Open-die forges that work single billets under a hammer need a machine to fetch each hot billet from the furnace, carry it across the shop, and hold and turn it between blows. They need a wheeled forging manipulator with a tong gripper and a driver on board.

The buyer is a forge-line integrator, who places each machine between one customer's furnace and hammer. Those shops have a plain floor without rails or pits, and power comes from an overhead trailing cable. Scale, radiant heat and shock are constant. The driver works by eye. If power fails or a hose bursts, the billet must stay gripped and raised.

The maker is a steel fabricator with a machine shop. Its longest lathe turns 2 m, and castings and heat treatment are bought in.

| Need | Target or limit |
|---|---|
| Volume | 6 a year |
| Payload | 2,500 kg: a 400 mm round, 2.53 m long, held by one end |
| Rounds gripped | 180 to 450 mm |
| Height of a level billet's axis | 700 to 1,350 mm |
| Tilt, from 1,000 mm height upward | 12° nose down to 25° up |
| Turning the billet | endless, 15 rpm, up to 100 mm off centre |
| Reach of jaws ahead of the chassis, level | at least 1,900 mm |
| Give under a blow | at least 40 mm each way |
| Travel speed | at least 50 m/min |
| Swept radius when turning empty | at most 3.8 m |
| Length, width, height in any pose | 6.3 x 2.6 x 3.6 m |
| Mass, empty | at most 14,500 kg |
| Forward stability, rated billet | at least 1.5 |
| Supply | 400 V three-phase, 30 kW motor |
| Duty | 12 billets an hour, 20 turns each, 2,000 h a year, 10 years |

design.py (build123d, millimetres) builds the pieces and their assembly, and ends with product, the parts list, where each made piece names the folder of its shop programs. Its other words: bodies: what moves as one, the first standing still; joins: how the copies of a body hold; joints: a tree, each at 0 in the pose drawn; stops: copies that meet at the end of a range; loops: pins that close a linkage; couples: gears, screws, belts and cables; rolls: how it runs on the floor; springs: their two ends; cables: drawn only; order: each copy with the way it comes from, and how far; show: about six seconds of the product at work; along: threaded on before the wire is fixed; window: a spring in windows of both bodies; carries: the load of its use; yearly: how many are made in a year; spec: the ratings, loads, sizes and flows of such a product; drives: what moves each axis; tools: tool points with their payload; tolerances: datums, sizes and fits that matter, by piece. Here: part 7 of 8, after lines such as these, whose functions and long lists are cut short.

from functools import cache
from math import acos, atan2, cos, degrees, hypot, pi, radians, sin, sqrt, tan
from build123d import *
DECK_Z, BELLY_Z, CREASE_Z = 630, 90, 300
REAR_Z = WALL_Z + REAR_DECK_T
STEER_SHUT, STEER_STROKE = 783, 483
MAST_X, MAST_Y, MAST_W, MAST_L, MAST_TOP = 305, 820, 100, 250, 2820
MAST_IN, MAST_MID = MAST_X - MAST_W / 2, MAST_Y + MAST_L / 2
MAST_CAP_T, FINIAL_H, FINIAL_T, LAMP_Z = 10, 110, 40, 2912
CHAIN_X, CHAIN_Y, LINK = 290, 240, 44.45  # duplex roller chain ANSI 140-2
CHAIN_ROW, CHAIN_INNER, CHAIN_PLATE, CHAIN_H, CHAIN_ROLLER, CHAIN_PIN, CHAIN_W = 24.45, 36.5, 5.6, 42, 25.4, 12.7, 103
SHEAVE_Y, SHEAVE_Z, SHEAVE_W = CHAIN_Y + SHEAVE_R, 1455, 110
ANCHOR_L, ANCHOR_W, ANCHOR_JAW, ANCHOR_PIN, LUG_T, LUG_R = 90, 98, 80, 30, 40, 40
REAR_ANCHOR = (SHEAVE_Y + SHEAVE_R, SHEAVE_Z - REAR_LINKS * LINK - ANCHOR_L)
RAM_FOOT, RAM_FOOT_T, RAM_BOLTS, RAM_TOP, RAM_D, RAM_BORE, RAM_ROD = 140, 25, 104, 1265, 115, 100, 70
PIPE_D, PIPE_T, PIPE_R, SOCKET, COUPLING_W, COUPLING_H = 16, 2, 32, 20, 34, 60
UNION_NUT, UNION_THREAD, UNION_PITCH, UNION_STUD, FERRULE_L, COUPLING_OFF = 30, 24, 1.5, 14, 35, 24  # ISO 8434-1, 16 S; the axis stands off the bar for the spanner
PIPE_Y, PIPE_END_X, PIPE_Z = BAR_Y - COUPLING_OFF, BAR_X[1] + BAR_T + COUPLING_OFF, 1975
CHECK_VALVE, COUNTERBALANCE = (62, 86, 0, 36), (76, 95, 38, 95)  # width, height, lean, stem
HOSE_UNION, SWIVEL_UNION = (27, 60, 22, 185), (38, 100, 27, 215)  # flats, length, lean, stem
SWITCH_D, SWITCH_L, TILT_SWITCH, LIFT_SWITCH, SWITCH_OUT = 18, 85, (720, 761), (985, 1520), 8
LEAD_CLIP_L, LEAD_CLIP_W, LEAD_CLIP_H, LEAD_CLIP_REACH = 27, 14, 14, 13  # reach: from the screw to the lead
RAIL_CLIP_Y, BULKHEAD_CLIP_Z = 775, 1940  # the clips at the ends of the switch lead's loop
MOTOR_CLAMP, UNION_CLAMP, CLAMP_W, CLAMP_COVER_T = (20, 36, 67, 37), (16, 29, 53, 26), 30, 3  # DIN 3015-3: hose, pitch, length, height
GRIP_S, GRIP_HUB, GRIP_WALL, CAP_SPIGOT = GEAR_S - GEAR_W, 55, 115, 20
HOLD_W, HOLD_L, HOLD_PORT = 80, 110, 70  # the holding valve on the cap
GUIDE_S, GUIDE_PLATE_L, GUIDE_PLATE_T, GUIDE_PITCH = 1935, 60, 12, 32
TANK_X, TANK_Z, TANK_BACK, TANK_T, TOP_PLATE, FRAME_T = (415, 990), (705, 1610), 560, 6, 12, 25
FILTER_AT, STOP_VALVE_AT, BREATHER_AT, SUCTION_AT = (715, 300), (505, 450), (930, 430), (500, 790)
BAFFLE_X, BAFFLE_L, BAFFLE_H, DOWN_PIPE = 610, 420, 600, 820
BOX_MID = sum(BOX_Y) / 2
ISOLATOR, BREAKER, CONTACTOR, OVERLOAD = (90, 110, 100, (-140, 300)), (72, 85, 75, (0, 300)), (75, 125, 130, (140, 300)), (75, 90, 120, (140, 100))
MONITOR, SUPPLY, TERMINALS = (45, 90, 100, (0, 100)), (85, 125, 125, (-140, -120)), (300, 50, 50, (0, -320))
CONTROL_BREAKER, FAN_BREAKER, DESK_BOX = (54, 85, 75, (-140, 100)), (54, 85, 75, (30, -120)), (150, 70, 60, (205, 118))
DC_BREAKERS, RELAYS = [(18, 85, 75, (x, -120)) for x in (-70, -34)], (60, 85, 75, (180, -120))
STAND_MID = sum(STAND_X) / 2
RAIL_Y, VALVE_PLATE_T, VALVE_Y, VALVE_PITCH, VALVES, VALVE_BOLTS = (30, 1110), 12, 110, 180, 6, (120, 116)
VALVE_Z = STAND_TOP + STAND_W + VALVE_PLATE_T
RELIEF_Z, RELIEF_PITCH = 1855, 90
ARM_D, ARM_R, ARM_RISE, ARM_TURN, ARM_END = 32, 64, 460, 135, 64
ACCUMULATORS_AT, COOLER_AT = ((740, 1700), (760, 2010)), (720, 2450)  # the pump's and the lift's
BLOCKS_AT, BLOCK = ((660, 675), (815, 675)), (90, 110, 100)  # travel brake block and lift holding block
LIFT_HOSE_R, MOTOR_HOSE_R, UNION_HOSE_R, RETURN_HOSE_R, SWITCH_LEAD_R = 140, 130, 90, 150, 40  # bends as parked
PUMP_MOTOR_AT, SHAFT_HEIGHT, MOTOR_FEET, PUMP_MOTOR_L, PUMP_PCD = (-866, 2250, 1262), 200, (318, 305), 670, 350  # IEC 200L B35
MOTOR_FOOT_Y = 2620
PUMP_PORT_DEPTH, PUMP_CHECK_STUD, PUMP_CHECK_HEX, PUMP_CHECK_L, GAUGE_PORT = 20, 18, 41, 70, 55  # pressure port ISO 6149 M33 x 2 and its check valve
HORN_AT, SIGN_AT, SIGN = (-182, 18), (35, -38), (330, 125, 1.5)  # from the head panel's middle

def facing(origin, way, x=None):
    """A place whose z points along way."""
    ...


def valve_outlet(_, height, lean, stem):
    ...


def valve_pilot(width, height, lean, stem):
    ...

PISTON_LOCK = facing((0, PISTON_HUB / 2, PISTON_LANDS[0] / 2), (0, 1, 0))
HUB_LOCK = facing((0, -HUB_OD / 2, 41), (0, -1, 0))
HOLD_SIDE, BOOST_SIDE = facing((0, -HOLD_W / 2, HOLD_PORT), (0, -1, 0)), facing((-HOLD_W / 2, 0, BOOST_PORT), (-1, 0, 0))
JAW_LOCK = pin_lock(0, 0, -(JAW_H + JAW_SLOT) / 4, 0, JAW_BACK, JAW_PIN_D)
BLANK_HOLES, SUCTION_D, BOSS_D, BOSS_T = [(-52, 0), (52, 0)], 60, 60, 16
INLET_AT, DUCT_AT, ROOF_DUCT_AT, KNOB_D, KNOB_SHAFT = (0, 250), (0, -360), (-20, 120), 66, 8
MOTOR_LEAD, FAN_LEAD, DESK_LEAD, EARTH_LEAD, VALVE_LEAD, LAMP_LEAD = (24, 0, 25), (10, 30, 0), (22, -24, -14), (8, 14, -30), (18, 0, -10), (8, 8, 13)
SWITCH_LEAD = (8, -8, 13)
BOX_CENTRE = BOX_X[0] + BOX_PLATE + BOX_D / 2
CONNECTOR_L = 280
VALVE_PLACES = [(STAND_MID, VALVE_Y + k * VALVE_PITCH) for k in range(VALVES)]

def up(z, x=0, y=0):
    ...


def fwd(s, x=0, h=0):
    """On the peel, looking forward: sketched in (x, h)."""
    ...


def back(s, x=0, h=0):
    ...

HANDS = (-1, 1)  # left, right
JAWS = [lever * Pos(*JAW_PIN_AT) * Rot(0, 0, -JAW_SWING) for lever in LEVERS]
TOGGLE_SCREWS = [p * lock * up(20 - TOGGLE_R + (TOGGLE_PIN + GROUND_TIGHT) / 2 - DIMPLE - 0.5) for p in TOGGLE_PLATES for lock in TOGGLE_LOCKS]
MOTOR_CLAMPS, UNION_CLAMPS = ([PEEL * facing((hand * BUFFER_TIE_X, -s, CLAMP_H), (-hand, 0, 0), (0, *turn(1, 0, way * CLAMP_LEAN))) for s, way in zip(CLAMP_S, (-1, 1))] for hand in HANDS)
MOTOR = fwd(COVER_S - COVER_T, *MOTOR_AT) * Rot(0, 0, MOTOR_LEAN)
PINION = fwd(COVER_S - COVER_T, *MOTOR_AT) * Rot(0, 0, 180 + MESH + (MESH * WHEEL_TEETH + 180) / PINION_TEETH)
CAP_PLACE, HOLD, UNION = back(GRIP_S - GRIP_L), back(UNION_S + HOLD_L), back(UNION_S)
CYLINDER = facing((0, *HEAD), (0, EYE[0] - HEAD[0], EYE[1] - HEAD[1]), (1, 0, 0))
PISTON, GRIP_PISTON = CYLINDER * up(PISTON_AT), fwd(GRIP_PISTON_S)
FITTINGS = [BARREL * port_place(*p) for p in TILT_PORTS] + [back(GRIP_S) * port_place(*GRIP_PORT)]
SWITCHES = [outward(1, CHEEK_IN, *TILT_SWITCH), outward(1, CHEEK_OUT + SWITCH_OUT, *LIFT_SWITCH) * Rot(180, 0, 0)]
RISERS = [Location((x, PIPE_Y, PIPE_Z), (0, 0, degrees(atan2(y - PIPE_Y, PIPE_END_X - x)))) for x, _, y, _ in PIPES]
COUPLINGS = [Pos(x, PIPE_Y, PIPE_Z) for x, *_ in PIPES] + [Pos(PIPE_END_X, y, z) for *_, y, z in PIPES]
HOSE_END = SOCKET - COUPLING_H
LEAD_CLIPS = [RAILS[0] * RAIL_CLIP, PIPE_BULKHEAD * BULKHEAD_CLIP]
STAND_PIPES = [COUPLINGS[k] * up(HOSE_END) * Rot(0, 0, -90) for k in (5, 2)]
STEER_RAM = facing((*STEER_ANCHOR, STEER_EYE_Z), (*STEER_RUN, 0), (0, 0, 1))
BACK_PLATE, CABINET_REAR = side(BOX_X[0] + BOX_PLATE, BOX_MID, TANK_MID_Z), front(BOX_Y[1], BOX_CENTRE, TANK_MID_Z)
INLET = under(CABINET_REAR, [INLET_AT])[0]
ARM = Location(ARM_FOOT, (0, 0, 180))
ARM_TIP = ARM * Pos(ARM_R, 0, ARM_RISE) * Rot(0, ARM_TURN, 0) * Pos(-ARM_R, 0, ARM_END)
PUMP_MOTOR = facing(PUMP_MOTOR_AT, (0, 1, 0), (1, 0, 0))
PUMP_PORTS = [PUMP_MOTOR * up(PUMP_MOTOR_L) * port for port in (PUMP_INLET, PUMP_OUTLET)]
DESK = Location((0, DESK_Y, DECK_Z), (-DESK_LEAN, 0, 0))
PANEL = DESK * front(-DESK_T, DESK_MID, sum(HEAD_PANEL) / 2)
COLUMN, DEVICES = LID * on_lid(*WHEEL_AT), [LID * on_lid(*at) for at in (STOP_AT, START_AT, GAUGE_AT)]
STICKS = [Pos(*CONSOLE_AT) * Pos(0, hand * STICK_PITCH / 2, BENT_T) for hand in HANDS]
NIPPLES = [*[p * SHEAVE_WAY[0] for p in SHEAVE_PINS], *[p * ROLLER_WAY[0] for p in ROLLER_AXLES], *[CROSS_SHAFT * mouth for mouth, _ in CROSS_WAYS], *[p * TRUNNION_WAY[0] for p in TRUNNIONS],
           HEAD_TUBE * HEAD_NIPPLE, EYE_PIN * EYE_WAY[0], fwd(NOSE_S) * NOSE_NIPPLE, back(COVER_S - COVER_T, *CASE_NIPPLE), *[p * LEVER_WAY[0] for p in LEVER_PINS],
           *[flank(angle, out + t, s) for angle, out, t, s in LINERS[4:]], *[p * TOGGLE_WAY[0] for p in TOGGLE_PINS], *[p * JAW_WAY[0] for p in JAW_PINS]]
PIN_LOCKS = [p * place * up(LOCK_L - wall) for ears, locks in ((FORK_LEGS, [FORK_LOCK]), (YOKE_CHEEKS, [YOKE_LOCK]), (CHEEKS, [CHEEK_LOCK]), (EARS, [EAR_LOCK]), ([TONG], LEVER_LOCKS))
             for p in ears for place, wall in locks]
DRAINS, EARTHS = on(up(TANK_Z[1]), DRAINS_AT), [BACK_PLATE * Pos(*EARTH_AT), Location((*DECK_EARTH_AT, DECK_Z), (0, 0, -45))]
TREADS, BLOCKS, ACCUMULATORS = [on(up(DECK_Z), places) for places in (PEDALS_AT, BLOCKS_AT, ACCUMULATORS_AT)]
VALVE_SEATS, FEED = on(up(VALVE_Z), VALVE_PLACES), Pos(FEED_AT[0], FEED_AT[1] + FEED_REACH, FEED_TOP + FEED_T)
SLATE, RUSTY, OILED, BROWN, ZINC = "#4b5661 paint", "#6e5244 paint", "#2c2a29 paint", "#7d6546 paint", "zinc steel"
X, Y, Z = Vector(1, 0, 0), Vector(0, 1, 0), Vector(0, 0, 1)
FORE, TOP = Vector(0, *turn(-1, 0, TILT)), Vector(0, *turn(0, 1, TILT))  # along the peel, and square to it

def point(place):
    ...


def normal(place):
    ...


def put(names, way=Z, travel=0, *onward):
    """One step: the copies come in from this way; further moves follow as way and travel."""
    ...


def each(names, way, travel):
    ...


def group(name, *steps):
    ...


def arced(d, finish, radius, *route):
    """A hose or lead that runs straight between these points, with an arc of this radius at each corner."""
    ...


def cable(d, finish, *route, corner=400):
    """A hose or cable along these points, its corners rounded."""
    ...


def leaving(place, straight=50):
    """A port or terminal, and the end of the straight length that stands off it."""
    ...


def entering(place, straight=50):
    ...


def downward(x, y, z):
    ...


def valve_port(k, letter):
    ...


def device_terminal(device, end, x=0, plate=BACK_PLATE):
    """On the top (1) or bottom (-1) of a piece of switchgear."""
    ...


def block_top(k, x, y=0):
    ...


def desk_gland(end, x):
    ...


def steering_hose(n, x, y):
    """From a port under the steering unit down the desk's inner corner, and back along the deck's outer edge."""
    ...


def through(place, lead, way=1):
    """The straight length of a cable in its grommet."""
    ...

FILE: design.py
def clamped(clamps, size, bore, before, after):
    """A hose's way through one bore (-1, 1) of the front and the rear clamp, with the dip between them."""
    fore, rear = (clamp * Pos(0, bore * size[1] / 2, size[3] / 2) for clamp in clamps)
    return fore * Pos(-before, 0), fore * Pos(2 * CLAMP_W, 0), rear * Pos(-2 * CLAMP_W, 0), rear * Pos(after, 0)


def clipped(clip, *heights):
    """Points straight above and below the lead's place in its clip."""
    return [(clip * Pos(LEAD_CLIP_REACH, 0, LEAD_CLIP_H / 2)).position + Z * z for z in heights]


HOSE, TAN, SLEEVE, WIRE, EARTH = "black rubber", "#a98456 rubber", "#6b6555 rubber", "black rubber", "#8fae1f rubber"
FEEDS = [p * downward(0, 0, HOSE_END - FERRULE_L) for p in COUPLINGS]
MOTOR_PORTS = [MOTOR * facing((x, 90, -75), Y) for x in (-22, 22)]
UNION_PORTS = [UNION * facing((0, -42, z), -Y) for z in (62, 100)]
FILTER_PORT, PUMP_Y = facing((FILTER_AT[0], FILTER_AT[1] + 50, TANK_Z[1] + 110), Y), PUMP_MOTOR_AT[1] + PUMP_MOTOR_L
DUCT, ROOF_DUCT = CABINET_REAR * Pos(*DUCT_AT), Pos(BOX_CENTRE, BOX_MID, TANK_Z[1]) * Pos(*ROOF_DUCT_AT)
SWITCH_TEE = (350, 785, BULKHEAD_CLIP_Z + 50)
ARM_KNEE = ARM_R * tan(radians(ARM_TURN / 4))
STEER_PORTS = [STEER_RAM * facing((RAM_D / 2, 0, z), X) for z in (110, STEER_SHUT - 120)]

# Rails: 400 V three-phase, 63 A, from the trailing cable at the inlet; 24 V, 20 A, from the control supply; oil at 140 bar, 90 l/min, and at 125 bar, 28 l/min, from the tandem pump.
# Pump motor (57 A): inlet, isolator, breaker, contactor, overload relay, 4 x 16 mm2. Cooler fan (0.6 A): contactor, fan breaker, 4 x 1.5 mm2. Phase monitor and control supply: control breaker.
# Earth: from the inlet to the terminal strip, and from there with each motor's cable and by wires of their own to the bolts on cabinet and chassis.
# 24 V: two 10 A breakers, one for the valves' rail and one for horn, lamp, relays 1 and 2 and the contactor coil. Joysticks, pedals and relay 3 are fed from the valves' rail.
# Contactor coil: through the emergency stop, start button, phase monitor and overload contact; it also switches the valves' rail, so a stop centres every spool and vents the wheel brakes, which set.
# Valves 1 to 6 (1.3 A a coil; rotation, tilt, grip, lift, travel, brake release): joysticks and pedals through the desk cable, 25 x 1.5 mm2, and the valve cable, 18 x 1.5 mm2.
# The pedals set the travel speed and release the brakes; a joystick's button sounds the horn; the lamp burns with the isolator. No axis has an encoder: the driver sets each by eye.
# Relays 1 and 2 follow the tilt switch (on below 10 degrees nose up) and the lift switch (on above 300), 4 x 1.5 mm2: with neither on, the coils for nose up and for lowering are cut.
# Relay 3 holds the jaws' closing coil on until the stick is put to open, so that the pump follows the jaws as they bite in. Its coil and its holding contact lie behind the contactor
# and the stop button's second contact, so every stop drops the latch: the holding valve keeps the billet, and after a restart nothing moves until a stick does.
# Oil: piston pump, check valve, accumulator, the valves' P ports; their T ports, cooler, filter. The right relief valve guards P at 160 bar, the left one the jaws' opening line at 70;
# the stop valve empties the accumulator. The gear pump feeds the steering unit alone. The rams lift by their lower ports and sink by weight when port B opens their holding block;
# the lift accumulator lies on the rams' side of it and lets the peel give under the press at 85 bar, above the 70 of the rated load.
# The travel brake block slows the machine at 160 bar. The grip's holding valve, intensifier (210 bar) and accumulator turn with its cylinder, so no hose or union holds the billet.
# Hoses that flex are of compact braid: SAE 100R16 DN 12 across the lift (240 bar, least bend 90); 100R17 DN 12 to the motor (210 bar, 90) and DN 10 to the union (210 bar, 65).
# Each cable is drawn as one line for all its cores; most hose ends and the tees where hoses meet are left out
CABLES = [
    # the running lengths of the lift chains, one strand for each row
    *[strand for k, hand in enumerate(HANDS, 1) for x in (hand * CHAIN_X - CHAIN_ROW, hand * CHAIN_X + CHAIN_ROW) for strand in (
        cable(CHAIN_INNER - 2, OILED, "frame", (x, CHAIN_Y, SHEAVE_Z - 10), f"ram {k}", (x, CHAIN_Y, SHEAVE_Z + 10)),
        cable(CHAIN_INNER - 2, OILED, f"ram {k}", (x, REAR_ANCHOR[0], SHEAVE_Z - 10), "carriage", (x, REAR_ANCHOR[0], REAR_ANCHOR[1] + ANCHOR_L)))],
    # hoses from the carriage's pipes to rotation motor, tilt cylinder and rotary union; those of motor and union drop to the clamps over the trunnions, and arch from the rear clamps for the recoil
    arced(MOTOR_CLAMP[0], TAN, MOTOR_HOSE_R, "carriage", *leaving(FEEDS[0], 160), "cradle", (-150, 310, 1250), *clamped(MOTOR_CLAMPS, MOTOR_CLAMP, -1, 200, 300), "peel", *entering(MOTOR_PORTS[0], 200)),

    arced(MOTOR_CLAMP[0], HOSE, MOTOR_HOSE_R, "carriage", *leaving(FEEDS[1], 260), "cradle", (-130, 330, 1260), *clamped(MOTOR_CLAMPS, MOTOR_CLAMP, 1, 190, 320), "peel", *entering(MOTOR_PORTS[1], 220)),
    cable(20, TAN, "carriage", *leaving(STAND_PIPES[0] * valve_outlet(*HOSE_UNION), 25), "tilt barrel", (-50, 445, 1590), (-80, 385, 1500), (-140, 425, 1560), *entering(FITTINGS[0] * up(30), 60)),
    cable(20, "#77746e rubber", "carriage", *leaving(STAND_PIPES[1] * valve_outlet(*SWIVEL_UNION), 25), "tilt barrel", (60, 390, 1520), (150, 440, 1400), (130, 590, 1170), (40, 600, 1150), *entering(FITTINGS[1] * up(30), 60)),
    arced(UNION_CLAMP[0], HOSE, UNION_HOSE_R, "carriage", *leaving(FEEDS[3], 30), (115, 530, 1770), (175, 430, 1440), "cradle", (160, 310, 1250), *clamped(UNION_CLAMPS, UNION_CLAMP, -1, 190, 400),
          "peel", *entering(UNION_PORTS[0], 430)),
    arced(UNION_CLAMP[0], TAN, UNION_HOSE_R, "carriage", *leaving(COUPLINGS[4] * up(HOSE_END) * valve_outlet(*CHECK_VALVE), 120), "cradle", (195, 330, 1230), *clamped(UNION_CLAMPS, UNION_CLAMP, 1, 200, 400),
          "peel", (100, 1760, 1310), *entering(UNION_PORTS[1], 150)),
    cable(12, ZINC, "shaft", FITTINGS[2] * facing((0, 11, 22), Y), *[HOLD * Pos(0, y, z) for y, z in ((165, -100), (165, HOLD_PORT - 50), (110, HOLD_PORT), (HOLD_W / 2, HOLD_PORT))]),
    # pilot lines of the check valve and the counterbalance valve
    cable(8, ZINC, "carriage", *leaving(COUPLINGS[4] * up(HOSE_END) * valve_pilot(*CHECK_VALVE), 30), (65, PIPE_Y - 4, 1962), COUPLINGS[3] * Pos(-COUPLING_W / 2, 0, -10)),
    cable(8, HOSE, "carriage", *leaving(COUPLINGS[8] * up(HOSE_END) * valve_pilot(*COUNTERBALANCE), 25), (450, 485, 1850), (530, 520, 1990), (500, 770, 1965), COUPLINGS[11] * Pos(COUPLING_W / 2, 0, -10)),
    # Hose loops from the valves to the carriage's bulkhead, long enough for the whole lift; their bights hang behind the tank
    # A bight hangs free and rises half as far as the carriage, so it goes with the right ram
    # Each loop wears a textile burst sleeve, which is drawn no thicker than its hose
    arced(22, SLEEVE, LIFT_HOSE_R, "frame", *leaving(valve_port(1, "A"), 60), "ram 2", (900, 230, 1670), (830, 530, 1730),
          "carriage", *entering(COUPLINGS[8] * up(HOSE_END) * valve_outlet(*COUNTERBALANCE), 90)),
    *[arced(22, SLEEVE, LIFT_HOSE_R, "frame", *leaving(valve_port(k, letter), drop), "ram 2", *bight, feed * up(rise), "carriage", feed) for k, letter, drop, *bight, rise, feed in (
        (2, "B", 50, (730, 600, 1520), 320, FEEDS[9]),
        (2, "A", 90, (780, 660, 1460), 240, FEEDS[10]),
        (0, "B", 90, (620, 620, 1570), (420, 770, 1570), 50, FEEDS[7]),
        (0, "A", 130, (700, 610, 1620), (400, 840, 1570), 110, FEEDS[6]),
        (1, "B", 130, (710, 630, 1620), (480, 830, 1510), 110, FEEDS[11]))],
    # lift cylinders; wheel motors with their brake and drain lines, right one first
    cable(26, HOSE, "frame", *leaving(valve_port(3, "A")), (835, 660, 1500), *entering(block_top(1, 20, -25), 150)),
    cable(12, HOSE, "frame", *leaving(valve_port(3, "B")), (850, 715, 1500), *entering(block_top(1, 20, 30), 150)),
    cable(26, HOSE, "frame", *leaving(block_top(1, -22, -30), 120), (740, 590, 1000), (600, 590, 1000), (390, 580, 860), (385, 560, 560), (370, 520, 460), (CHAIN_X + 22, 425, 460)),
    cable(26, HOSE, "frame", BLOCKS[1] * Pos(20, BLOCK[1] / 2, 40), (835, 1300, 665), (890, 1560, 660), (895, 1900, 665), (880, ACCUMULATORS_AT[1][1], DECK_Z + 45), ACCUMULATORS[1] * Pos(45, 0, 45)),
    cable(26, HOSE, "frame", (CHAIN_X, 440, 460), (CHAIN_X, 500, 440), (CHAIN_X, 520, 160), (-CHAIN_X, 520, 160), (-CHAIN_X, 500, 440), (-CHAIN_X, 440, 460)),
    *[cable(26, HOSE, "frame", *leaving(valve_port(4, letter)), (790, y + 50, 1700), (720, y, 1300), *entering(block_top(0, 0, y - BLOCKS_AT[0][1]), 150)) for letter, y in (("A", 650), ("B", 700))],
    *[cable(26, HOSE, "frame", BLOCKS[0] * Pos(-BLOCK[0] / 2, y - BLOCKS_AT[0][1], 70), (392, y, 700), (392, y - 20, 560), (384, 560, z + 20), (384, 505, z)) for y, z in ((640, 330), (675, 230))],
    cable(12, HOSE, "frame", *leaving(valve_port(5, "A")), (810, 760, 1700), (760, 735, 1400), (600, 722, 1000), (392, 715, 860), (392, 700, 560), (384, 600, 290), (384, 519, 280)),
    cable(12, HOSE, "frame", (384, 480, 200), (392, 600, 190), (398, 745, 500), (398, 745, 860), (600, 752, 1000), (880, 750, 1050), (880, 610, 1740), *entering(DRAINS[0] * up(30), 100)),
    *[cable(d, HOSE, "frame", (384, start, z), (384, 600, z - 30), (330, y, 160), (-450, y, 160), (-610, 600, z - 30), (-622, start, z))
      for d, y, start, z in ((26, 690, 505, 330), (26, 725, 505, 230), (12, 660, 519, 280), (12, 750, 480, 200))],
    # pump, accumulator, valves, relief valves, cooler and filter
    cable(SUCTION_D, HOSE, "frame", (SUCTION_AT[0], TANK_BACK + 80, SUCTION_AT[1]), (SUCTION_AT[0], 1900, SUCTION_AT[1]), (380, 2450, 735), (-525, 2480, 705), (-545, 3090, 715), (-860, PUMP_Y + 325, 760),
          *entering(PUMP_PORTS[0], 150)),
    cable(32, HOSE, "frame", *leaving(PUMP_PORTS[1] * up(PUMP_CHECK_L), 80), (-840, PUMP_Y + 200, 740), (-610, 2950, 700), (-605, 2400, 700), (300, 2360, 700), (600, 1900, 690), ACCUMULATORS[0] * Pos(-45, 0, 45)),
    cable(32, HOSE, "frame", ACCUMULATORS[0] * Pos(0, -45, 45), (760, 1540, 720), (885, 1450, 1000), (890, 1380, 1600), (890, 1150, 2000), *entering(valve_port(5, "P"), 110)),
    *[cable(26, HOSE, "frame", *leaving(valve_port(k + 1, letter), 70), (x, VALVE_Y + (k + 0.5) * VALVE_PITCH, z), *entering(valve_port(k, letter), 70)) for k in range(VALVES - 1) for letter, x, z in (("P", 925, 2090), ("T", 890, 1990))],
    cable(22, HOSE, "frame", *leaving(valve_port(0, "P"), 70), (STAND_MID + 45, 130, 2080), (STAND_MID + 45, 125, 1960), (STAND_MID + 45, 52, RELIEF_Z + 43)),
    cable(22, TAN, "frame", *leaving(valve_port(2, "B"), 70), (STAND_MID, 450, 2140), (STAND_MID + 10, 210, 2070), (STAND_MID - 45, 125, 1970), (STAND_MID - 45, 52, RELIEF_Z + 43)),
    *[cable(16, HOSE, "frame", (STAND_MID + hand * 22, 52, RELIEF_Z - 30), (STAND_MID + hand * 8, 52, RELIEF_Z - 75), (STAND_MID + hand * 10, 150, z), *entering(facing((FILTER_AT[0] + 50, FILTER_AT[1], z), X), 60))
      for hand, z in ((-1, 1730), (1, 1680))],
    cable(22, TAN, "frame", (STAND_MID + 45, 52, RELIEF_Z - 103), (900, 35, 1680), (730, 30, 1640), (560, 120, 1650), (STOP_VALVE_AT[0], STOP_VALVE_AT[1] - 150, 1740), (STOP_VALVE_AT[0], STOP_VALVE_AT[1] - 36, 1770)),
    cable(16, HOSE, "frame", (PUMP_MOTOR_AT[0] + 75, PUMP_Y + 285, PUMP_MOTOR_AT[2]), (-755, PUMP_Y + 285, 1230), (-780, PUMP_Y + 220, 800), (-638, 2950, 730), (-632, 2370, 730), (330, 2310, 740), (540, 1700, 900),
          (500, 800, 1180), (500, 590, 1180), (920, 590, 1180), (920, 650, 1760), *entering(DRAINS[1] * up(30), 120)),
    cable(32, HOSE, "frame", *leaving(valve_port(5, "T"), 110), (935, 1200, 1950), (945, 1450, 1500), (930, 2000, 1000), (880, COOLER_AT[1] - 160, 1060), (880, COOLER_AT[1] - 55, 1060)),
    arced(32, HOSE, RETURN_HOSE_R, "frame", (560, COOLER_AT[1] - 55, 1060), (555, COOLER_AT[1] - 160, 1060), (545, 1400, 1300), (480, 590, 1300), (830, 590, 1300), (830, 620, 1630), (730, 500, 1680),
          *entering(FILTER_PORT, 40)),  # like the drain lines, it passes under the lift's loops
    # steering
    *[cable(16, HOSE, "frame", *steering_hose(n + 1, 0, y), (-900, 2230 - n * 20, 700), (100, 2290 + n * 20, 780), "steering barrel", port_on_ram * up(130), port_on_ram, corner=150)
      for n, (y, port_on_ram) in enumerate(zip((-10, 25), STEER_PORTS))],
    cable(16, HOSE, "frame", *steering_hose(3, 25, -25), (-1205, 2300, 700), (-1200, 2900, 700), (-1100, PUMP_Y + 380, 1200), (PUMP_MOTOR_AT[0] - 55, PUMP_Y + 420, PUMP_MOTOR_AT[2]), corner=150),
    cable(16, HOSE, "frame", *steering_hose(0, -25, -25), (-880, 2180, 720), (300, 2120, 790), (820, 2230, 960), (880, COOLER_AT[1] - 55, 1010), corner=150),
    cable(6, HOSE, "frame", *leaving(DEVICES[2] * downward(0, 0, -25)), *steering_hose(4, 0, 0)[3:], (-1228, 2300, 700), (-1225, 2900, 700),
          *entering(PUMP_PORTS[1] * facing((0, -PUMP_CHECK_HEX / 2, GAUGE_PORT), -Y), 240), corner=150),
    # electric cables; the trailing cable goes on from its gland to the shop's festoon
    cable(32, WIRE, "frame", *leaving(INLET * up(CONNECTOR_L), 150), (830, 2400, 1230), (860, 3130, 1220), FEED * up(-330), FEED * up(90)),
    cable(22, WIRE, "frame", INLET * up(-30), INLET * up(-110), BACK_PLATE * Pos(0, 420, 120), BACK_PLATE * Pos(-110, 425, 50), device_terminal(ISOLATOR, 1, -20)),
    *[cable(d, WIRE, "frame", *leaving(device_terminal(*a), 35), *[BACK_PLATE * Pos(*p) for p in via], *entering(device_terminal(*b), 35)) for d, a, b, *via in (
        (14, (ISOLATOR, -1, 18), (BREAKER, -1, -18), (-70, 195, 30)), (14, (BREAKER, 1, 18), (CONTACTOR, 1, -18), (70, 410, 30)), (14, (CONTACTOR, -1, 20), (OVERLOAD, 1, 20)),
        (6, (BREAKER, 1, -18), (CONTROL_BREAKER, 1, -18), (-65, 385, 60), (-65, 215, 70)), (6, (CONTROL_BREAKER, -1, 15), (MONITOR, -1, -15), (-70, 5, 30)), (6, (CONTROL_BREAKER, -1, -20), (SUPPLY, 1, -20)),
        (8, (CONTACTOR, -1, -20), (FAN_BREAKER, 1, 20), (75, 180, 60), (70, 0, 60)), (6, (MONITOR, -1, 15), (TERMINALS, 1, -10), (-8, -40, 30)),
        (8, (SUPPLY, -1, -20), (TERMINALS, 1, -135)), *[(6, (SUPPLY, 1, x), (device, 1, 0)) for x, device in zip((30, 10), DC_BREAKERS)], *[(6, (device, -1, 0), (TERMINALS, 1, device[3][0] + 10)) for device in DC_BREAKERS],
        (8, (RELAYS, -1, 0), (TERMINALS, 1, 145)), (6, (CONTACTOR, -1, 33), (RELAYS, 1, 15), (195, 180, 30)),
        (6, (CONTACTOR, -1, -30), (TERMINALS, 1, 80), (82, 180, 35), (80, -100, 30)), (6, (OVERLOAD, -1, -28), (TERMINALS, 1, 95), (97, -100, 30)))],
    cable(8, EARTH, "frame", INLET * Pos(0, -20, -30), INLET * Pos(0, -20, -90), BACK_PLATE * Pos(200, -200, 150), BACK_PLATE * Pos(-20, -240, 90), *entering(device_terminal(TERMINALS, 1, -80), 35)),
    cable(8, EARTH, "frame", *leaving(device_terminal(TERMINALS, -1, -100), 20), EARTHS[0] * Pos(60, 0, 10), EARTHS[0] * Pos(32, 0, 4.5)),
    cable(EARTH_LEAD[0], EARTH, "frame", *leaving(device_terminal(TERMINALS, -1, -60), 40), *through(DUCT, EARTH_LEAD), EARTHS[1] * Pos(75, 0, 10), EARTHS[1] * Pos(32, 0, 4.5)),
    cable(MOTOR_LEAD[0], WIRE, "frame", *leaving(device_terminal(OVERLOAD, -1)), BACK_PLATE * Pos(140, -250, 150), *through(DUCT, MOTOR_LEAD), (600, 1560, 670), (540, 2150, 660), (200, 2250, 700), (-1150, 2260, 760),
          (-1230, MOTOR_FOOT_Y, 950), *entering(PUMP_MOTOR * facing((-255, 0, MOTOR_FOOT_Y - PUMP_MOTOR_AT[1]), -X), 110)),
    cable(FAN_LEAD[0], WIRE, "frame", *leaving(device_terminal(FAN_BREAKER, -1), 30), BACK_PLATE * Pos(40, -300, 190), *through(DUCT, FAN_LEAD), (920, 1600, 645), (960, 2250, 700), (950, 2620, 760),
          *entering(facing((COOLER_AT[0] + 70, COOLER_AT[1] + 180, REAR_Z + 230), X), 70)),
    cable(DESK_LEAD[0], WIRE, "frame", *leaving(device_terminal(TERMINALS, -1, 60), 30), *through(DUCT, DESK_LEAD), (570, 1560, 650), (470, 2150, 650), (100, 2262, 650), (-600, 2262, 650), (-700, 2050, 645),
          (-705, 1100, 645), (-705, 560, 650), (-697, 528, 760), *entering(desk_gland(-1, 55), 200)),
    *[cable(7, WIRE, "frame", *leaving(desk_gland(-1, x), 25), (-1000, 530, 1215), *entering(p * downward(0, 0, -45), 40)) for x, p in zip((-52, -65), DEVICES)],
    cable(7, WIRE, "frame", *leaving(desk_gland(-1, -39), 25), (-800, 350, 1240), *entering(PANEL * Pos(*HORN_AT) * downward(0, 0, -10))),
    *[cable(9, WIRE, "frame", *leaving(p * downward(0, 0, -80), 40), (-665, p.position.Y - 30, 720), (x, 830, 640), (x, 570, 640), (x - 25, 529, 720), *entering(desk_gland(-1, gland), 200))
      for p, x, gland in zip(STICKS, (-682, -666), (15, 30))],
    *[cable(7, WIRE, "frame", p * Pos(30, 0, 22), p * Pos(55, 10, 12), p * Pos(60, 85, 6), (-750 + x, 620, 640), (-750 + x, 565, 850), *entering(desk_gland(-1, x), 200)) for p, x in zip(TREADS, (-20, -5))],
    cable(VALVE_LEAD[0], WIRE, "frame", *leaving(device_terminal(TERMINALS, 1, 115)), BACK_PLATE * Pos(120, 100, 170), *through(ROOF_DUCT, VALVE_LEAD, -1), (700, 1100, 2200), (720, 1020, 2470),
          (STAND_MID - 82, 1010, VALVE_Z + 142)),
    *[cable(9, WIRE, "frame", (STAND_MID - 82, y, VALVE_Z + 142), (STAND_MID - 104, y - 30, VALVE_Z + 142), (STAND_MID - 104, y - 150, VALVE_Z + 142), (STAND_MID - 82, y - VALVE_PITCH, VALVE_Z + 142)) for _, y in VALVE_PLACES[1:]],
    cable(6, WIRE, "carriage", *leaving(SWITCHES[0] * up(SWITCH_L), 25), (280, 740, 950), (238, 785, 1200), (238, 785, 1850), SWITCH_TEE, corner=100),
    cable(6, WIRE, "carriage", *leaving(SWITCHES[1] * up(SWITCH_L), 25), (150, 900, 1650), (160, 795, 1870), SWITCH_TEE, corner=100),
    # the switches' common lead is a trailing-chain cable; it hangs in a loop of its own between a clip on the stand and one on the bulkhead
    arced(SWITCH_LEAD[0], WIRE, SWITCH_LEAD_R, "frame", *leaving(device_terminal(TERMINALS, 1, 126)), BACK_PLATE * Pos(100, 100, 190), *through(ROOF_DUCT, SWITCH_LEAD, -1), (700, 1130, 1800),
          *[p + Y * (2 * SWITCH_LEAD_R + 5) for p in clipped(LEAD_CLIPS[0], -300, 50)], *clipped(LEAD_CLIPS[0], 50), "ram 2", *clipped(LEAD_CLIPS[0], -550), (660, 820, 1660), (480, 840, 1660),
          *clipped(LEAD_CLIPS[1], -180), "carriage", *clipped(LEAD_CLIPS[1], 50), SWITCH_TEE),
    cable(LAMP_LEAD[0], WIRE, "frame", *leaving(device_terminal(TERMINALS, 1, 138)), BACK_PLATE * Pos(138, 100, 170), *through(ROOF_DUCT, LAMP_LEAD, -1), (725, 1110, 1800), (732, 940, 2060), ARM * up(-60),
          ARM * up(ARM_RISE + ARM_KNEE), ARM_TIP * up(-ARM_END - ARM_KNEE), ARM_TIP, corner=ARM_KNEE),
    cable(LAMP_LEAD[0], WIRE, "frame", *leaving(ARM_TIP * up(108), 40), (361, MAST_MID, 2440), (361, MAST_MID + 45, 2500), (361, MAST_MID + 45, 2870), (MAST_X + 42, 900, LAMP_Z), (MAST_X + 42, MAST_Y - 19, LAMP_Z), corner=60),
]


def locks(first, last):
    return [put(f"Pin set screw-{k}", normal(PIN_LOCKS[k - 1]), 70) for k in range(first, last + 1)]


DOWN_ROD, SLOPE, LID_UP = normal(CYLINDER), normal(PANEL), normal(COLUMN)
HEAD_SWING = 23  # the draw head's tongue goes in aslant, before the guide plates
ORDER = [
    # chassis and mast, welded on stands
    put("Inner wall-1"), *each("Floor plate, Cross member, Toe bar, Foot beam, Bulkhead, Inner wall-2", X, 300), put("Side rib, Drive surround-1..2", Z, 600),
    put("Left rib-1..3", -X, 200), put("Right rib-1..3", X, 200), put("Outer wall-1", -X, 200), put("Outer wall-2", X, 200), put("Tail plate", Y, 200),
    put("Left housing front, Right housing front", -Y, 900), put("Left deck, Right deck", Z, 200), put("Rear deck", Z, 200), put("Skid-1..2", -Y, 400),
    put("Upright-1..2", Z, 500), put("Track bar-1..2", Z, 2700), put("Track bar-3..4", Y, 200), put("Keeper bar-1..2", -Y, 400), put("Lift cam", -X, 100), put("Mast cap-1..2", Z, 100), put("Lamp bracket-1..2", Z, 100),
    put("Brace tube", Y, 400), put("Left gusset, Right gusset", Y, 400), put("Rest pad-1..2", Y, 400), put("Chain lug-1..2", Z, 500),
    put("Steering anchor, Steering stop-1..2, Motor table leg-1..4, Feed post", Z, 200), put("Motor table, Feed plate", Z, 200), put("Seat stand, Foot rest", Z, 200), put("Console post", X, 100),
    put("Console plate", Z, 200),
    put("Desk post-1", Z, 200), put("Desk rail-1..3", X, 200), put("Desk post-2", X, 200), put("Desk side-1", -X, 200), put("Knee panel", X, 100), put("Desk side-2", X, 200), put("Desk lid", Z, 300), put("Lid strap, Lid tab", SLOPE, 30),
    *each("Ballast slab-1..3", Y, 200), put("Ballast bolt-1..6", Y, 320), *each("Guard lug, Guard post", Z, 100), put("Guard bolt-1..2", -Y, 45),
    # wheels and steering
    *[step for k, out in ((1, -X), (2, X)) for step in (
        put(f"Wheel motor case-{k}, Wheel motor hub-{k}", out, 700), put(f"Wheel motor bolt-{8 * k - 7}..{8 * k}", -out, 150),
        put(f"Front rim-{k}, Front tyre-{k}", out, 600), put(f"Wheel bolt-{10 * k - 9}..{10 * k}", out, 230))],
    group("rear wheel", put("Rear rim, Rear tyre"), put("Wheel bearing cup-1", -X, 45), put("Wheel bearing cup-2", X, 45), put("Wheel bearing cone-1", -X, 45), put("Bearing sleeve", X, 300),
          put("Wheel bearing cone-2", X, 45), put("Wheel seal-1", -X, 20), put("Wheel seal-2", X, 20), put("Axle spacer-1", -X, 20), put("Axle spacer-2", X, 20)),
    group("fork", put("Fork top"), put("Fork leg-1..2", -Z, 100), put("Steering post", Z, 100), put("Steering dowel-1..6", Z, 170), put("Slewing outer ring, Slewing inner ring", Z, 200), put("Fork bolt-1..12", -Z, 400),
          put("@rear wheel", -Z, 520), put("Rear axle", X, 420), put("Axle nut", -X, 25), *locks(1, 2)),
    put("@fork", -Z, 720), put("Slewing ring bolt-1..12", Z, 90),
    put("Steering crank", Z, 100), put("Steering dowel-7..14", Z, 80), put("Crank bolt-1..8", Z, 80), put("Steering stud-1..2", Z, 60), put("Stud bolt-1..12", Z, 70), put("Steering cylinder barrel, Steering cylinder rod", Z, 100), put("Stud circlip-1..2", Z, 20),
    # tilt cylinder
    group("tilt barrel", put("Head tube"), *each("Saddle-1..2, Cylinder base, Tilt cylinder barrel", DOWN_ROD, 100), put("Head bush-1", -X, 60), put("Head bush-2", X, 60),
          put("Hose fitting-1", normal(FITTINGS[0]), 30), put("Hose-burst valve", normal(FITTINGS[1]), 30)),
    group("gland", put("Gland"), put("Gland bush", -DOWN_ROD, 30), put("Rod seal", -DOWN_ROD, 70), put("Wiper", DOWN_ROD, 30), put("O-ring-1", -DOWN_ROD, 60)),
    group("piston", put("Piston"), put("Piston O-ring", DOWN_ROD, 20), put("Piston seal", DOWN_ROD, 50)),
    group("tilt rod", put("Rod eye"), put("Tilt cylinder rod", -DOWN_ROD, 100), put("Eye bush", X, 110), put("@gland", -DOWN_ROD, 200), put("@piston", -DOWN_ROD, 70),
          put("Piston set screw-1", normal(PISTON * PISTON_LOCK), 30)),
    group("tilt cylinder", put("@tilt barrel"), put("@tilt rod", DOWN_ROD, 160), *each("Barrel screw-1..12", DOWN_ROD, 50)),
    # cradle
    group("cradle", put("Cradle sole"), put("Left cradle wall, Right cradle wall", TOP, 100), put("Cradle lip-1..2", FORE, 50), put("Cradle rear roof, Cradle bridge", TOP, 100), put("Recoil stop", TOP, 100), put("Cradle roof", TOP, 100),
          put("Cradle ear-1..2, Buffer bracket-1..2", TOP, 100), put("Buffer tie-1..2", TOP, 150), put("Trunnion bush-1", -X, 60), put("Trunnion bush-2", X, 60),
          put("Liner-7", -FORE, 850), put("Liner-8", -FORE, 200), put("Liner-1, Liner-3, Liner-5", FORE, 200), put("Liner-2, Liner-4, Liner-6", -FORE, 420),
          put("Side liner screw-1..4", -X, 70), put("Side liner screw-5..8", X, 70), put("Sole liner screw-1..4", -TOP, 60), put("Sole liner screw-5..8", TOP, 130),
          put("Grease nipple-17..18", -TOP, 20), put("Grease nipple-19..20", TOP, 80)),
    # carriage, lowered over the mast
    group("carriage", put("Carriage cheek-1"), put("Upper tie, Lower tie", X, 100), put("Carriage cheek-2", X, 100), *each("Anchor pad-1, Carriage lug-1, Axle boss-1, Axle boss-3", -X, 100),
          *each("Anchor pad-2, Carriage lug-2, Axle boss-2, Axle boss-4", X, 100),
          put("Pipe post-1..2", Z, 100), put("Pipe bar", -Y, 100), put("Pipe bulkhead", X, 100), put("Pipe coupling-1..6", -Y, 100), put("Pipe coupling-7..12", X, 100),
          put("Guide shoe-1..2", -X, 50), put("Guide shoe-3..4", X, 50), put("Shoe bolt-1..4", X, 80), put("Shoe bolt-5..8", -X, 80),
          *[step for k in range(1, 7) for step in (group(f"roller {k}", put(f"Mast roller-{k}"), put(f"Roller bush-{k}", X * (-1) ** k, 100)),)],
          *[step for k in range(3, 7) for step in (put(f"@roller {k}", X * (-1) ** k, 100), put(f"Roller axle-{k - 2}", X * (-1) ** k, 190), put(f"Axle dowel-{k - 2}", Z, 130))],
          put("Tilt switch", X, 60), put("Lift switch", -X, 60),
          put("@cradle", -Y, 700), put("Trunnion-1", -X, 110), put("Trunnion-2", X, 110), put("Trunnion bolt-1..4", -X, 50), put("Trunnion bolt-5..8", X, 50),
          put("@tilt cylinder", -Y, 700), put("Roller spacer-1", -X, 50), put("Roller spacer-2", X, 50), put("@roller 1", -X, 100), put("@roller 2", X, 100),
          put("Cross shaft", X, 750), *each("Roller washer, Cross shaft circlip", -X, 25), put("Eye pin", X, 400), put("Eye circlip", -X, 20),
          *locks(7, 10), put("Grease nipple-9", -X, 30), put("Grease nipple-10", X, 30),
          group("throttle", put("Throttle valve"), put("Tilt down elbow", -Plane(RISERS[5]).x_dir, 30), put("Tilt down pipe", Plane(RISERS[5]).x_dir, 30)),
          put("@throttle", Z, 100), *each("Grip close pipe, Motor return pipe, Grip open pipe, Motor feed pipe, Tilt up pipe", Z, 200),
          put("Hose end-1..3", -Z, 14, -Y, 600), put("Hose end-4..8", -Z, 14, X, 200), *[put(name, -Z, 13, -Y, 600) for name in ("Hose union", "Swivel union")], *each("Check valve, Counterbalance valve", -Z, 12),
          put("Chain anchor-3..4", Z, 120), put("Anchor pin-3", -X, 110), put("Anchor pin-4", X, 110), put("Anchor circlip-3", X, 12, -Y, 80), put("Anchor circlip-4", -X, 12, -Y, 80)),
    *[step for k, out in ((1, -X), (2, X)) for step in (put(f"Lift cylinder barrel-{k}, Lift cylinder rod-{k}", Z, 600), *each(f"Lift cylinder screw-{4 * k - 3}..{4 * k}", Z, 60),
                                                        put(f"Chain anchor-{k}", Z, 120), put(f"Anchor pin-{k}", -out, 110), put(f"Anchor circlip-{k}", out, 20))],
    put("@carriage", Z, 2800),
    group("top beam", put("Top beam"), put("Top beam end-1", -X, 50), put("Top beam end-2", X, 50)), put("@top beam", Z, 250), put("Top beam bolt-1..2", X, 70, -Z, 100), put("Top beam bolt-3..4", -X, 70, -Z, 100), put("Mast lamp", -Y, 40),
    # sheaves and chains
    *[step for k, out in ((1, -X), (2, X)) for step in (
        group(f"yoke {k}", put(f"Yoke base-{k}"), put(f"Yoke cheek-{2 * k - 1}..{2 * k}", Z, 100), put(f"Chain guard-{k}", Z, 100)), group(f"sheave {k}", put(f"Sheave-{k}"), put(f"Sheave bush-{k}", out, 110)),
        put(f"@yoke {k}", Z, 100), put(f"Yoke screw-{k}", Z, 220),
        put(f"@sheave {k}", -Y, 250), put(f"Sheave pin-{k}", out, 180), put(f"Sheave circlip-{k}", -out, 20), *locks(2 * k + 1, 2 * k + 2),
        {**put(f"Lift chain front fall-{k}, Lift chain arc-{k}"), "in_place": "threaded"})],
    # peel, shaft and rotation drive
    group("peel", put("Peel tube"), put("Peel strip-1..2", -TOP, 100), put("Key block", TOP, 100), put("Key strip", TOP, 100), put("Peel strip-3..4", TOP, 100), put("Strip cleat-1..2", TOP, 100),
          put("Peel front plate", FORE, 100), put("Peel rear plate", -FORE, 100), put("Peel nose", FORE, 100), put("Bearing seat", -FORE, 120),
          put("Shaft bearing cup-1", -FORE, 90), put("Gear case dowel-1..2", -FORE, 40)),
    group("shaft", put("Shaft journal"), put("Shaft tail", -FORE, 100), put("Level mark", TOP, 100), put("Collar", FORE, 100),
          *[put(names, -FORE, 2300) for names in ("Journal ring-1", "Nose seal", "Nose bearing inner ring, Nose bearing outer ring", "Journal ring-2")]),
    # as the shaft goes in, its flange presses the nose seal home through a split packing ring
    put("@peel", FORE, 1250), put("@shaft", FORE, 2300), *each("Shaft bearing cone-1, Shaft bearing spacer, Shaft bearing cone-2, Shaft bearing cup-2", -FORE, 280),
    *[group(f"buffer {k}", put(f"Buffer rod-{k}"), put(f"Buffer spring-{k}", FORE, 600), *each(f"Buffer cup-{k}, Buffer nut-{k}, Buffer nut-{k + 2}", FORE, 130)) for k in (1, 2)],
    put("@buffer 1", TOP, 140, -FORE, 1300), put("@buffer 2", TOP, 140, -FORE, 1300),  # each rod is then turned into the gear case by its locked nuts
    group("gear case", put("Gear case plate"), put("Gear case wall", -FORE, 100), put("Case cover dowel-1..2", -FORE, 30)), put("@gear case", -FORE, 250), put("Gear case bolt-1..4", -FORE, 200),
    put("Gear spacer", -FORE, 200), put("Gear key", X, 20, -FORE, 200), put("Gear wheel", -FORE, 140),
    group("cover", put("Gear case cover"), put("Hub seal", -FORE, 30)), put("@cover", -FORE, 60), put("Case cover bolt-1..10", -FORE, 45),
    group("motor", put("Rotation motor case, Rotation motor shaft"), put("Pinion key", Plane(PINION).x_dir, 20), *each("Pinion, Pinion washer, Pinion bolt with thread lock", FORE, 100)),
    put("@motor", -FORE, 140), put("Rotation motor screw-1..4", -FORE, 45),
    # grip cylinder and tongs
    *[group(f"lever {k}", put(f"Tong lever-{k}"), put(f"Lever bush-{k}, Toggle bush-{k + 2}, Jaw bush-{k}", TOP, 120)) for k in (1, 2)],
    group("draw head", put("Draw head"), put("Toggle bush-1..2", TOP, 110)),
    group("tong head", put("Tong head"), put("Guide block-1..2", FORE, 200), put("Tong nose", FORE, 100),
          put("Drawbar bush", -FORE, 110), {**put("@draw head", -FORE.rotate(Axis((0, 0, 0), TOP), HEAD_SWING), 72, -X, 450), "turn": {"at": point(fwd(GUIDE_S - 20)), "axis": point(TOP), "angle": HEAD_SWING}},
          put("Guide plate-1", -FORE, 70, -X, 350), put("Guide plate-2", -FORE, 70, X, 350), put("Guide plate bolt-1..2", -X, 45), put("Guide plate bolt-3..4", X, 45)),
    put("@tong head", FORE, 100), *[put(f"Head {name}-{k}", FORE, 75, out, 300) for k, out in enumerate((X, TOP, -X, -TOP), 1) for name in ("washer", "bolt")], put("Drawbar", -FORE, 2850),
    put("Toggle plate-1..2", -X, 350), put("Toggle plate-3..4", X, 350), put("Toggle pin-1..2", -TOP, 170),
    *[put(f"Toggle set screw-{k}", normal(TOGGLE_SCREWS[k - 1]), 25) for k in (1, 3, 5, 7)], put("Grease nipple-21..22", -TOP, 80),

    group("grip barrel", put("Grip cylinder barrel"), put("Drawbar wiper", FORE, 70), put("Drawbar seal", -FORE, 290), put("Grip bush", -FORE, 270), put("Banjo fitting", normal(FITTINGS[2]), 30)),
    put("@grip barrel", -FORE, 350), put("Hub set screw", normal(back(GRIP_S) * HUB_LOCK), 30),
    group("grip piston", put("Grip piston"), put("Drawbar O-ring", FORE, 20), put("Grip piston seal", FORE, 60)), put("@grip piston", -FORE, 180),
    group("grip cap", put("Grip cap"), put("Grip cap back-up ring", FORE, 30), put("Grip cap O-ring", FORE, 30)), put("@grip cap", -FORE, 40), put("Barrel screw-13..36", -FORE, 50),
    put("Grip holding valve", -FORE, 40), put("Grip accumulator", normal(HOLD * HOLD_SIDE), 20), put("Grip intensifier", normal(HOLD * BOOST_SIDE), 30), put("Union rotor, Union housing", -FORE, 40),
    put("Torque arm", -FORE, 100), put("Torque arm bolt with thread lock-1..2", -FORE, 30),
    put("@lever 1", -X, 300), put("@lever 2", X, 300), put("Lever pin-1..2", TOP, 220), put("Lever circlip-1..2", -TOP, 20), put("Toggle pin-3..4", -TOP, 170),
    *[put(f"Toggle set screw-{k}", normal(TOGGLE_SCREWS[k - 1]), 25) for k in (2, 4, 6, 8)], put("Grease nipple-23..24", -TOP, 80),
    put("Jaw-1", FORE, 500), put("Jaw-2", FORE, 500), put("Jaw pin-1..2", TOP, 220), put("Jaw circlip-1..2", -TOP, 20), put("Grease nipple-25..26", -TOP, 20), *locks(11, 12),
    *[put(f"Jaw set screw-{k}", normal(p * JAW_LOCK[0]), 30) for k, p in enumerate(JAWS, 1)],
    *[put(f"Grease nipple-{k}", normal(p), 10) for k, p in enumerate(NIPPLES[:16], 1) if k not in (9, 10)],
    # tank, switch cabinet and valve stand
    group("tank", put("Tank floor"), put("Tank foot-1..2", -Z, 100), put("Tank side-1", -X, 100), put("Tank side-2", X, 100), put("Tank back", Y, 100), put("Suction stub, Tank boss-2..3", Y, 100),
          put("Tank baffle", Z, 950), put("Sight glass rim-2, Sight glass pane-2", Y, 30), put("Tank roof", Z, 100), put("Tank frame", -Y, 100), put("Drain plug", Y, 30)),
    group("tank cover", put("Tank cover"), put("Tank boss-1, Blanking pad", Y, 50),
          put("Handle plate-1..2, Hook stud", -Y, 50), put("Cover handle-1..2, Cover hook", -Y, 50), put("Sight glass rim, Sight glass pane", -Y, 30), put("Blanking block", -Y, 50), put("Blanking bolt-1..2", -Y, 50)),
    group("cabinet", put("Cabinet back"), put("Cabinet floor, Cabinet roof", X, 100), put("Cabinet front side", -Y, 100), put("Cabinet rear side", Y, 100), put("Cabinet frame", X, 100), put("Cabinet foot-1..2", -Z, 100),
          put("Isolator, Breaker, Contactor, Overload relay, Phase monitor, Control supply, Terminal strip, Control breaker, Fan breaker, DC breaker-1..2, Relay module, Earth lug-1", X, 420),
          put("Earth lock washer-1", X, 420), put("Switchgear screw-1..24, Earth bolt-1", X, 420),
          put("Supply inlet, Duct grommet", Y, 50), put("Inlet screw-1..4", Y, 30), put("Inlet nut-1..4", -Y, 60, X, 300), put("Roof grommet", Z, 30)),
    group("stand", put("Valve plate"), put("Stand rail-1..2", -Z, 100), put("Stand post-1..4", -Z, 100), put("Stand foot-1..2", -Z, 100), put("Stand cross plate", -Y, 100), put("Cable arm", -X, 100)),
    put("@tank", Z, 30, X, 700), put("@cabinet", Z, 200), *each("Foot bolt-1..4", Z, 35), put("Foot bolt-5, Foot bolt-7", Z, 35, -Y, 120), put("Foot bolt-6, Foot bolt-8", Z, 35, Y, 120),
    put("Tank gasket", -Y, 50), put("@tank cover", -Y, 50), put("Tank cover bolt-1..34", -Y, 30),
    group("cabinet cover", put("Cabinet cover"), put("Isolator handle", X, 30), put("Panel nut-4", -X, 30)), put("Cabinet gasket", X, 50), put("@cabinet cover", X, 50), put("Cabinet cover bolt-1..18", X, 20),
    put("Travel brake block", Z, 10, X, 450), put("Lift holding block", Z, 10, X, 300), put("Block bolt-1..4", Z, 30), put("Supply connector", Y, 80), put("Feed gland", Z, 30),
    put("Return filter", Z, DOWN_PIPE + 20), put("Stop valve, Filler breather", Z, 30), put("Filter bolt-1..2, Hose fitting-2..3", Z, 35),
    put("Earth lug-2", Z, 20), put("Earth lock washer-2", Z, 20), put("Earth bolt-2", Z, 20),
    put("@stand", Z, 300), put("Stand bolt-1..4", Z, 30), put("Rotation valve, Directional valve-1..3, Travel valve, Brake valve", Z, 60), put("Valve screw-1..24", Z, 40), put("Relief valve-1..2", -Y, 50), put("Relief valve screw-1..4", -Y, 60),
    put("Pump motor", Z, 100), *each("Pump motor bolt-1..4", Z, 45), put("Tandem pump", Y, 100), put("Pump bolt-1..4", Y, 45), put("Pump check valve", -Z, 30),
    put("Junction box", normal(ARM_TIP), 30), put("Conduit grommet", -Z, 30), put("Accumulator, Lift accumulator, Oil cooler", Z, 100), put("Accumulator bolt-1..8, Cooler bolt-1..4", Z, 30),
    # clamps and clips, closed as the hoses and the switch lead are laid
    put("Motor hose clamp-1..2", TOP, 90), put("Union hose clamp-1..2", TOP, 90), *[put(f"Hose clamp bolt-{k}", way, 60, TOP, 100, -FORE, 1300) for k, way in enumerate((X, X, -X, -X), 1)],
    *[put(f"{name}-{k}", normal(p), 25) for k, p in enumerate(LEAD_CLIPS, 1) for name in ("Lead clip", "Lead clip screw")],
    # driver's station
    put("Steering unit, Steering unit shaft", -LID_UP, 70, -Z, 180, -Y, 600), put("Steering unit bolt-1..4", LID_UP, 70), put("Steering wheel", LID_UP, 40), put("Emergency stop button, Start button, Pressure gauge", LID_UP, 60), put("Panel nut-1..3", -LID_UP, 50),
    put("Head panel", SLOPE, 0.2, -normal(DESK), 40, SLOPE, 50), put("Panel bolt-1..4", SLOPE, 60), put("Name plate, Horn", SLOPE, 30), put("Desk nut-5", -SLOPE, 70, -Z, 260, -Y, 500),
    *[put(f"Desk nut-{k}", -SLOPE, 65, way, 70, -Z, drop, -Y, 500) for k, way, drop in ((1, X, 170), (2, -X, 170), (3, X, 320), (4, -X, 320))],
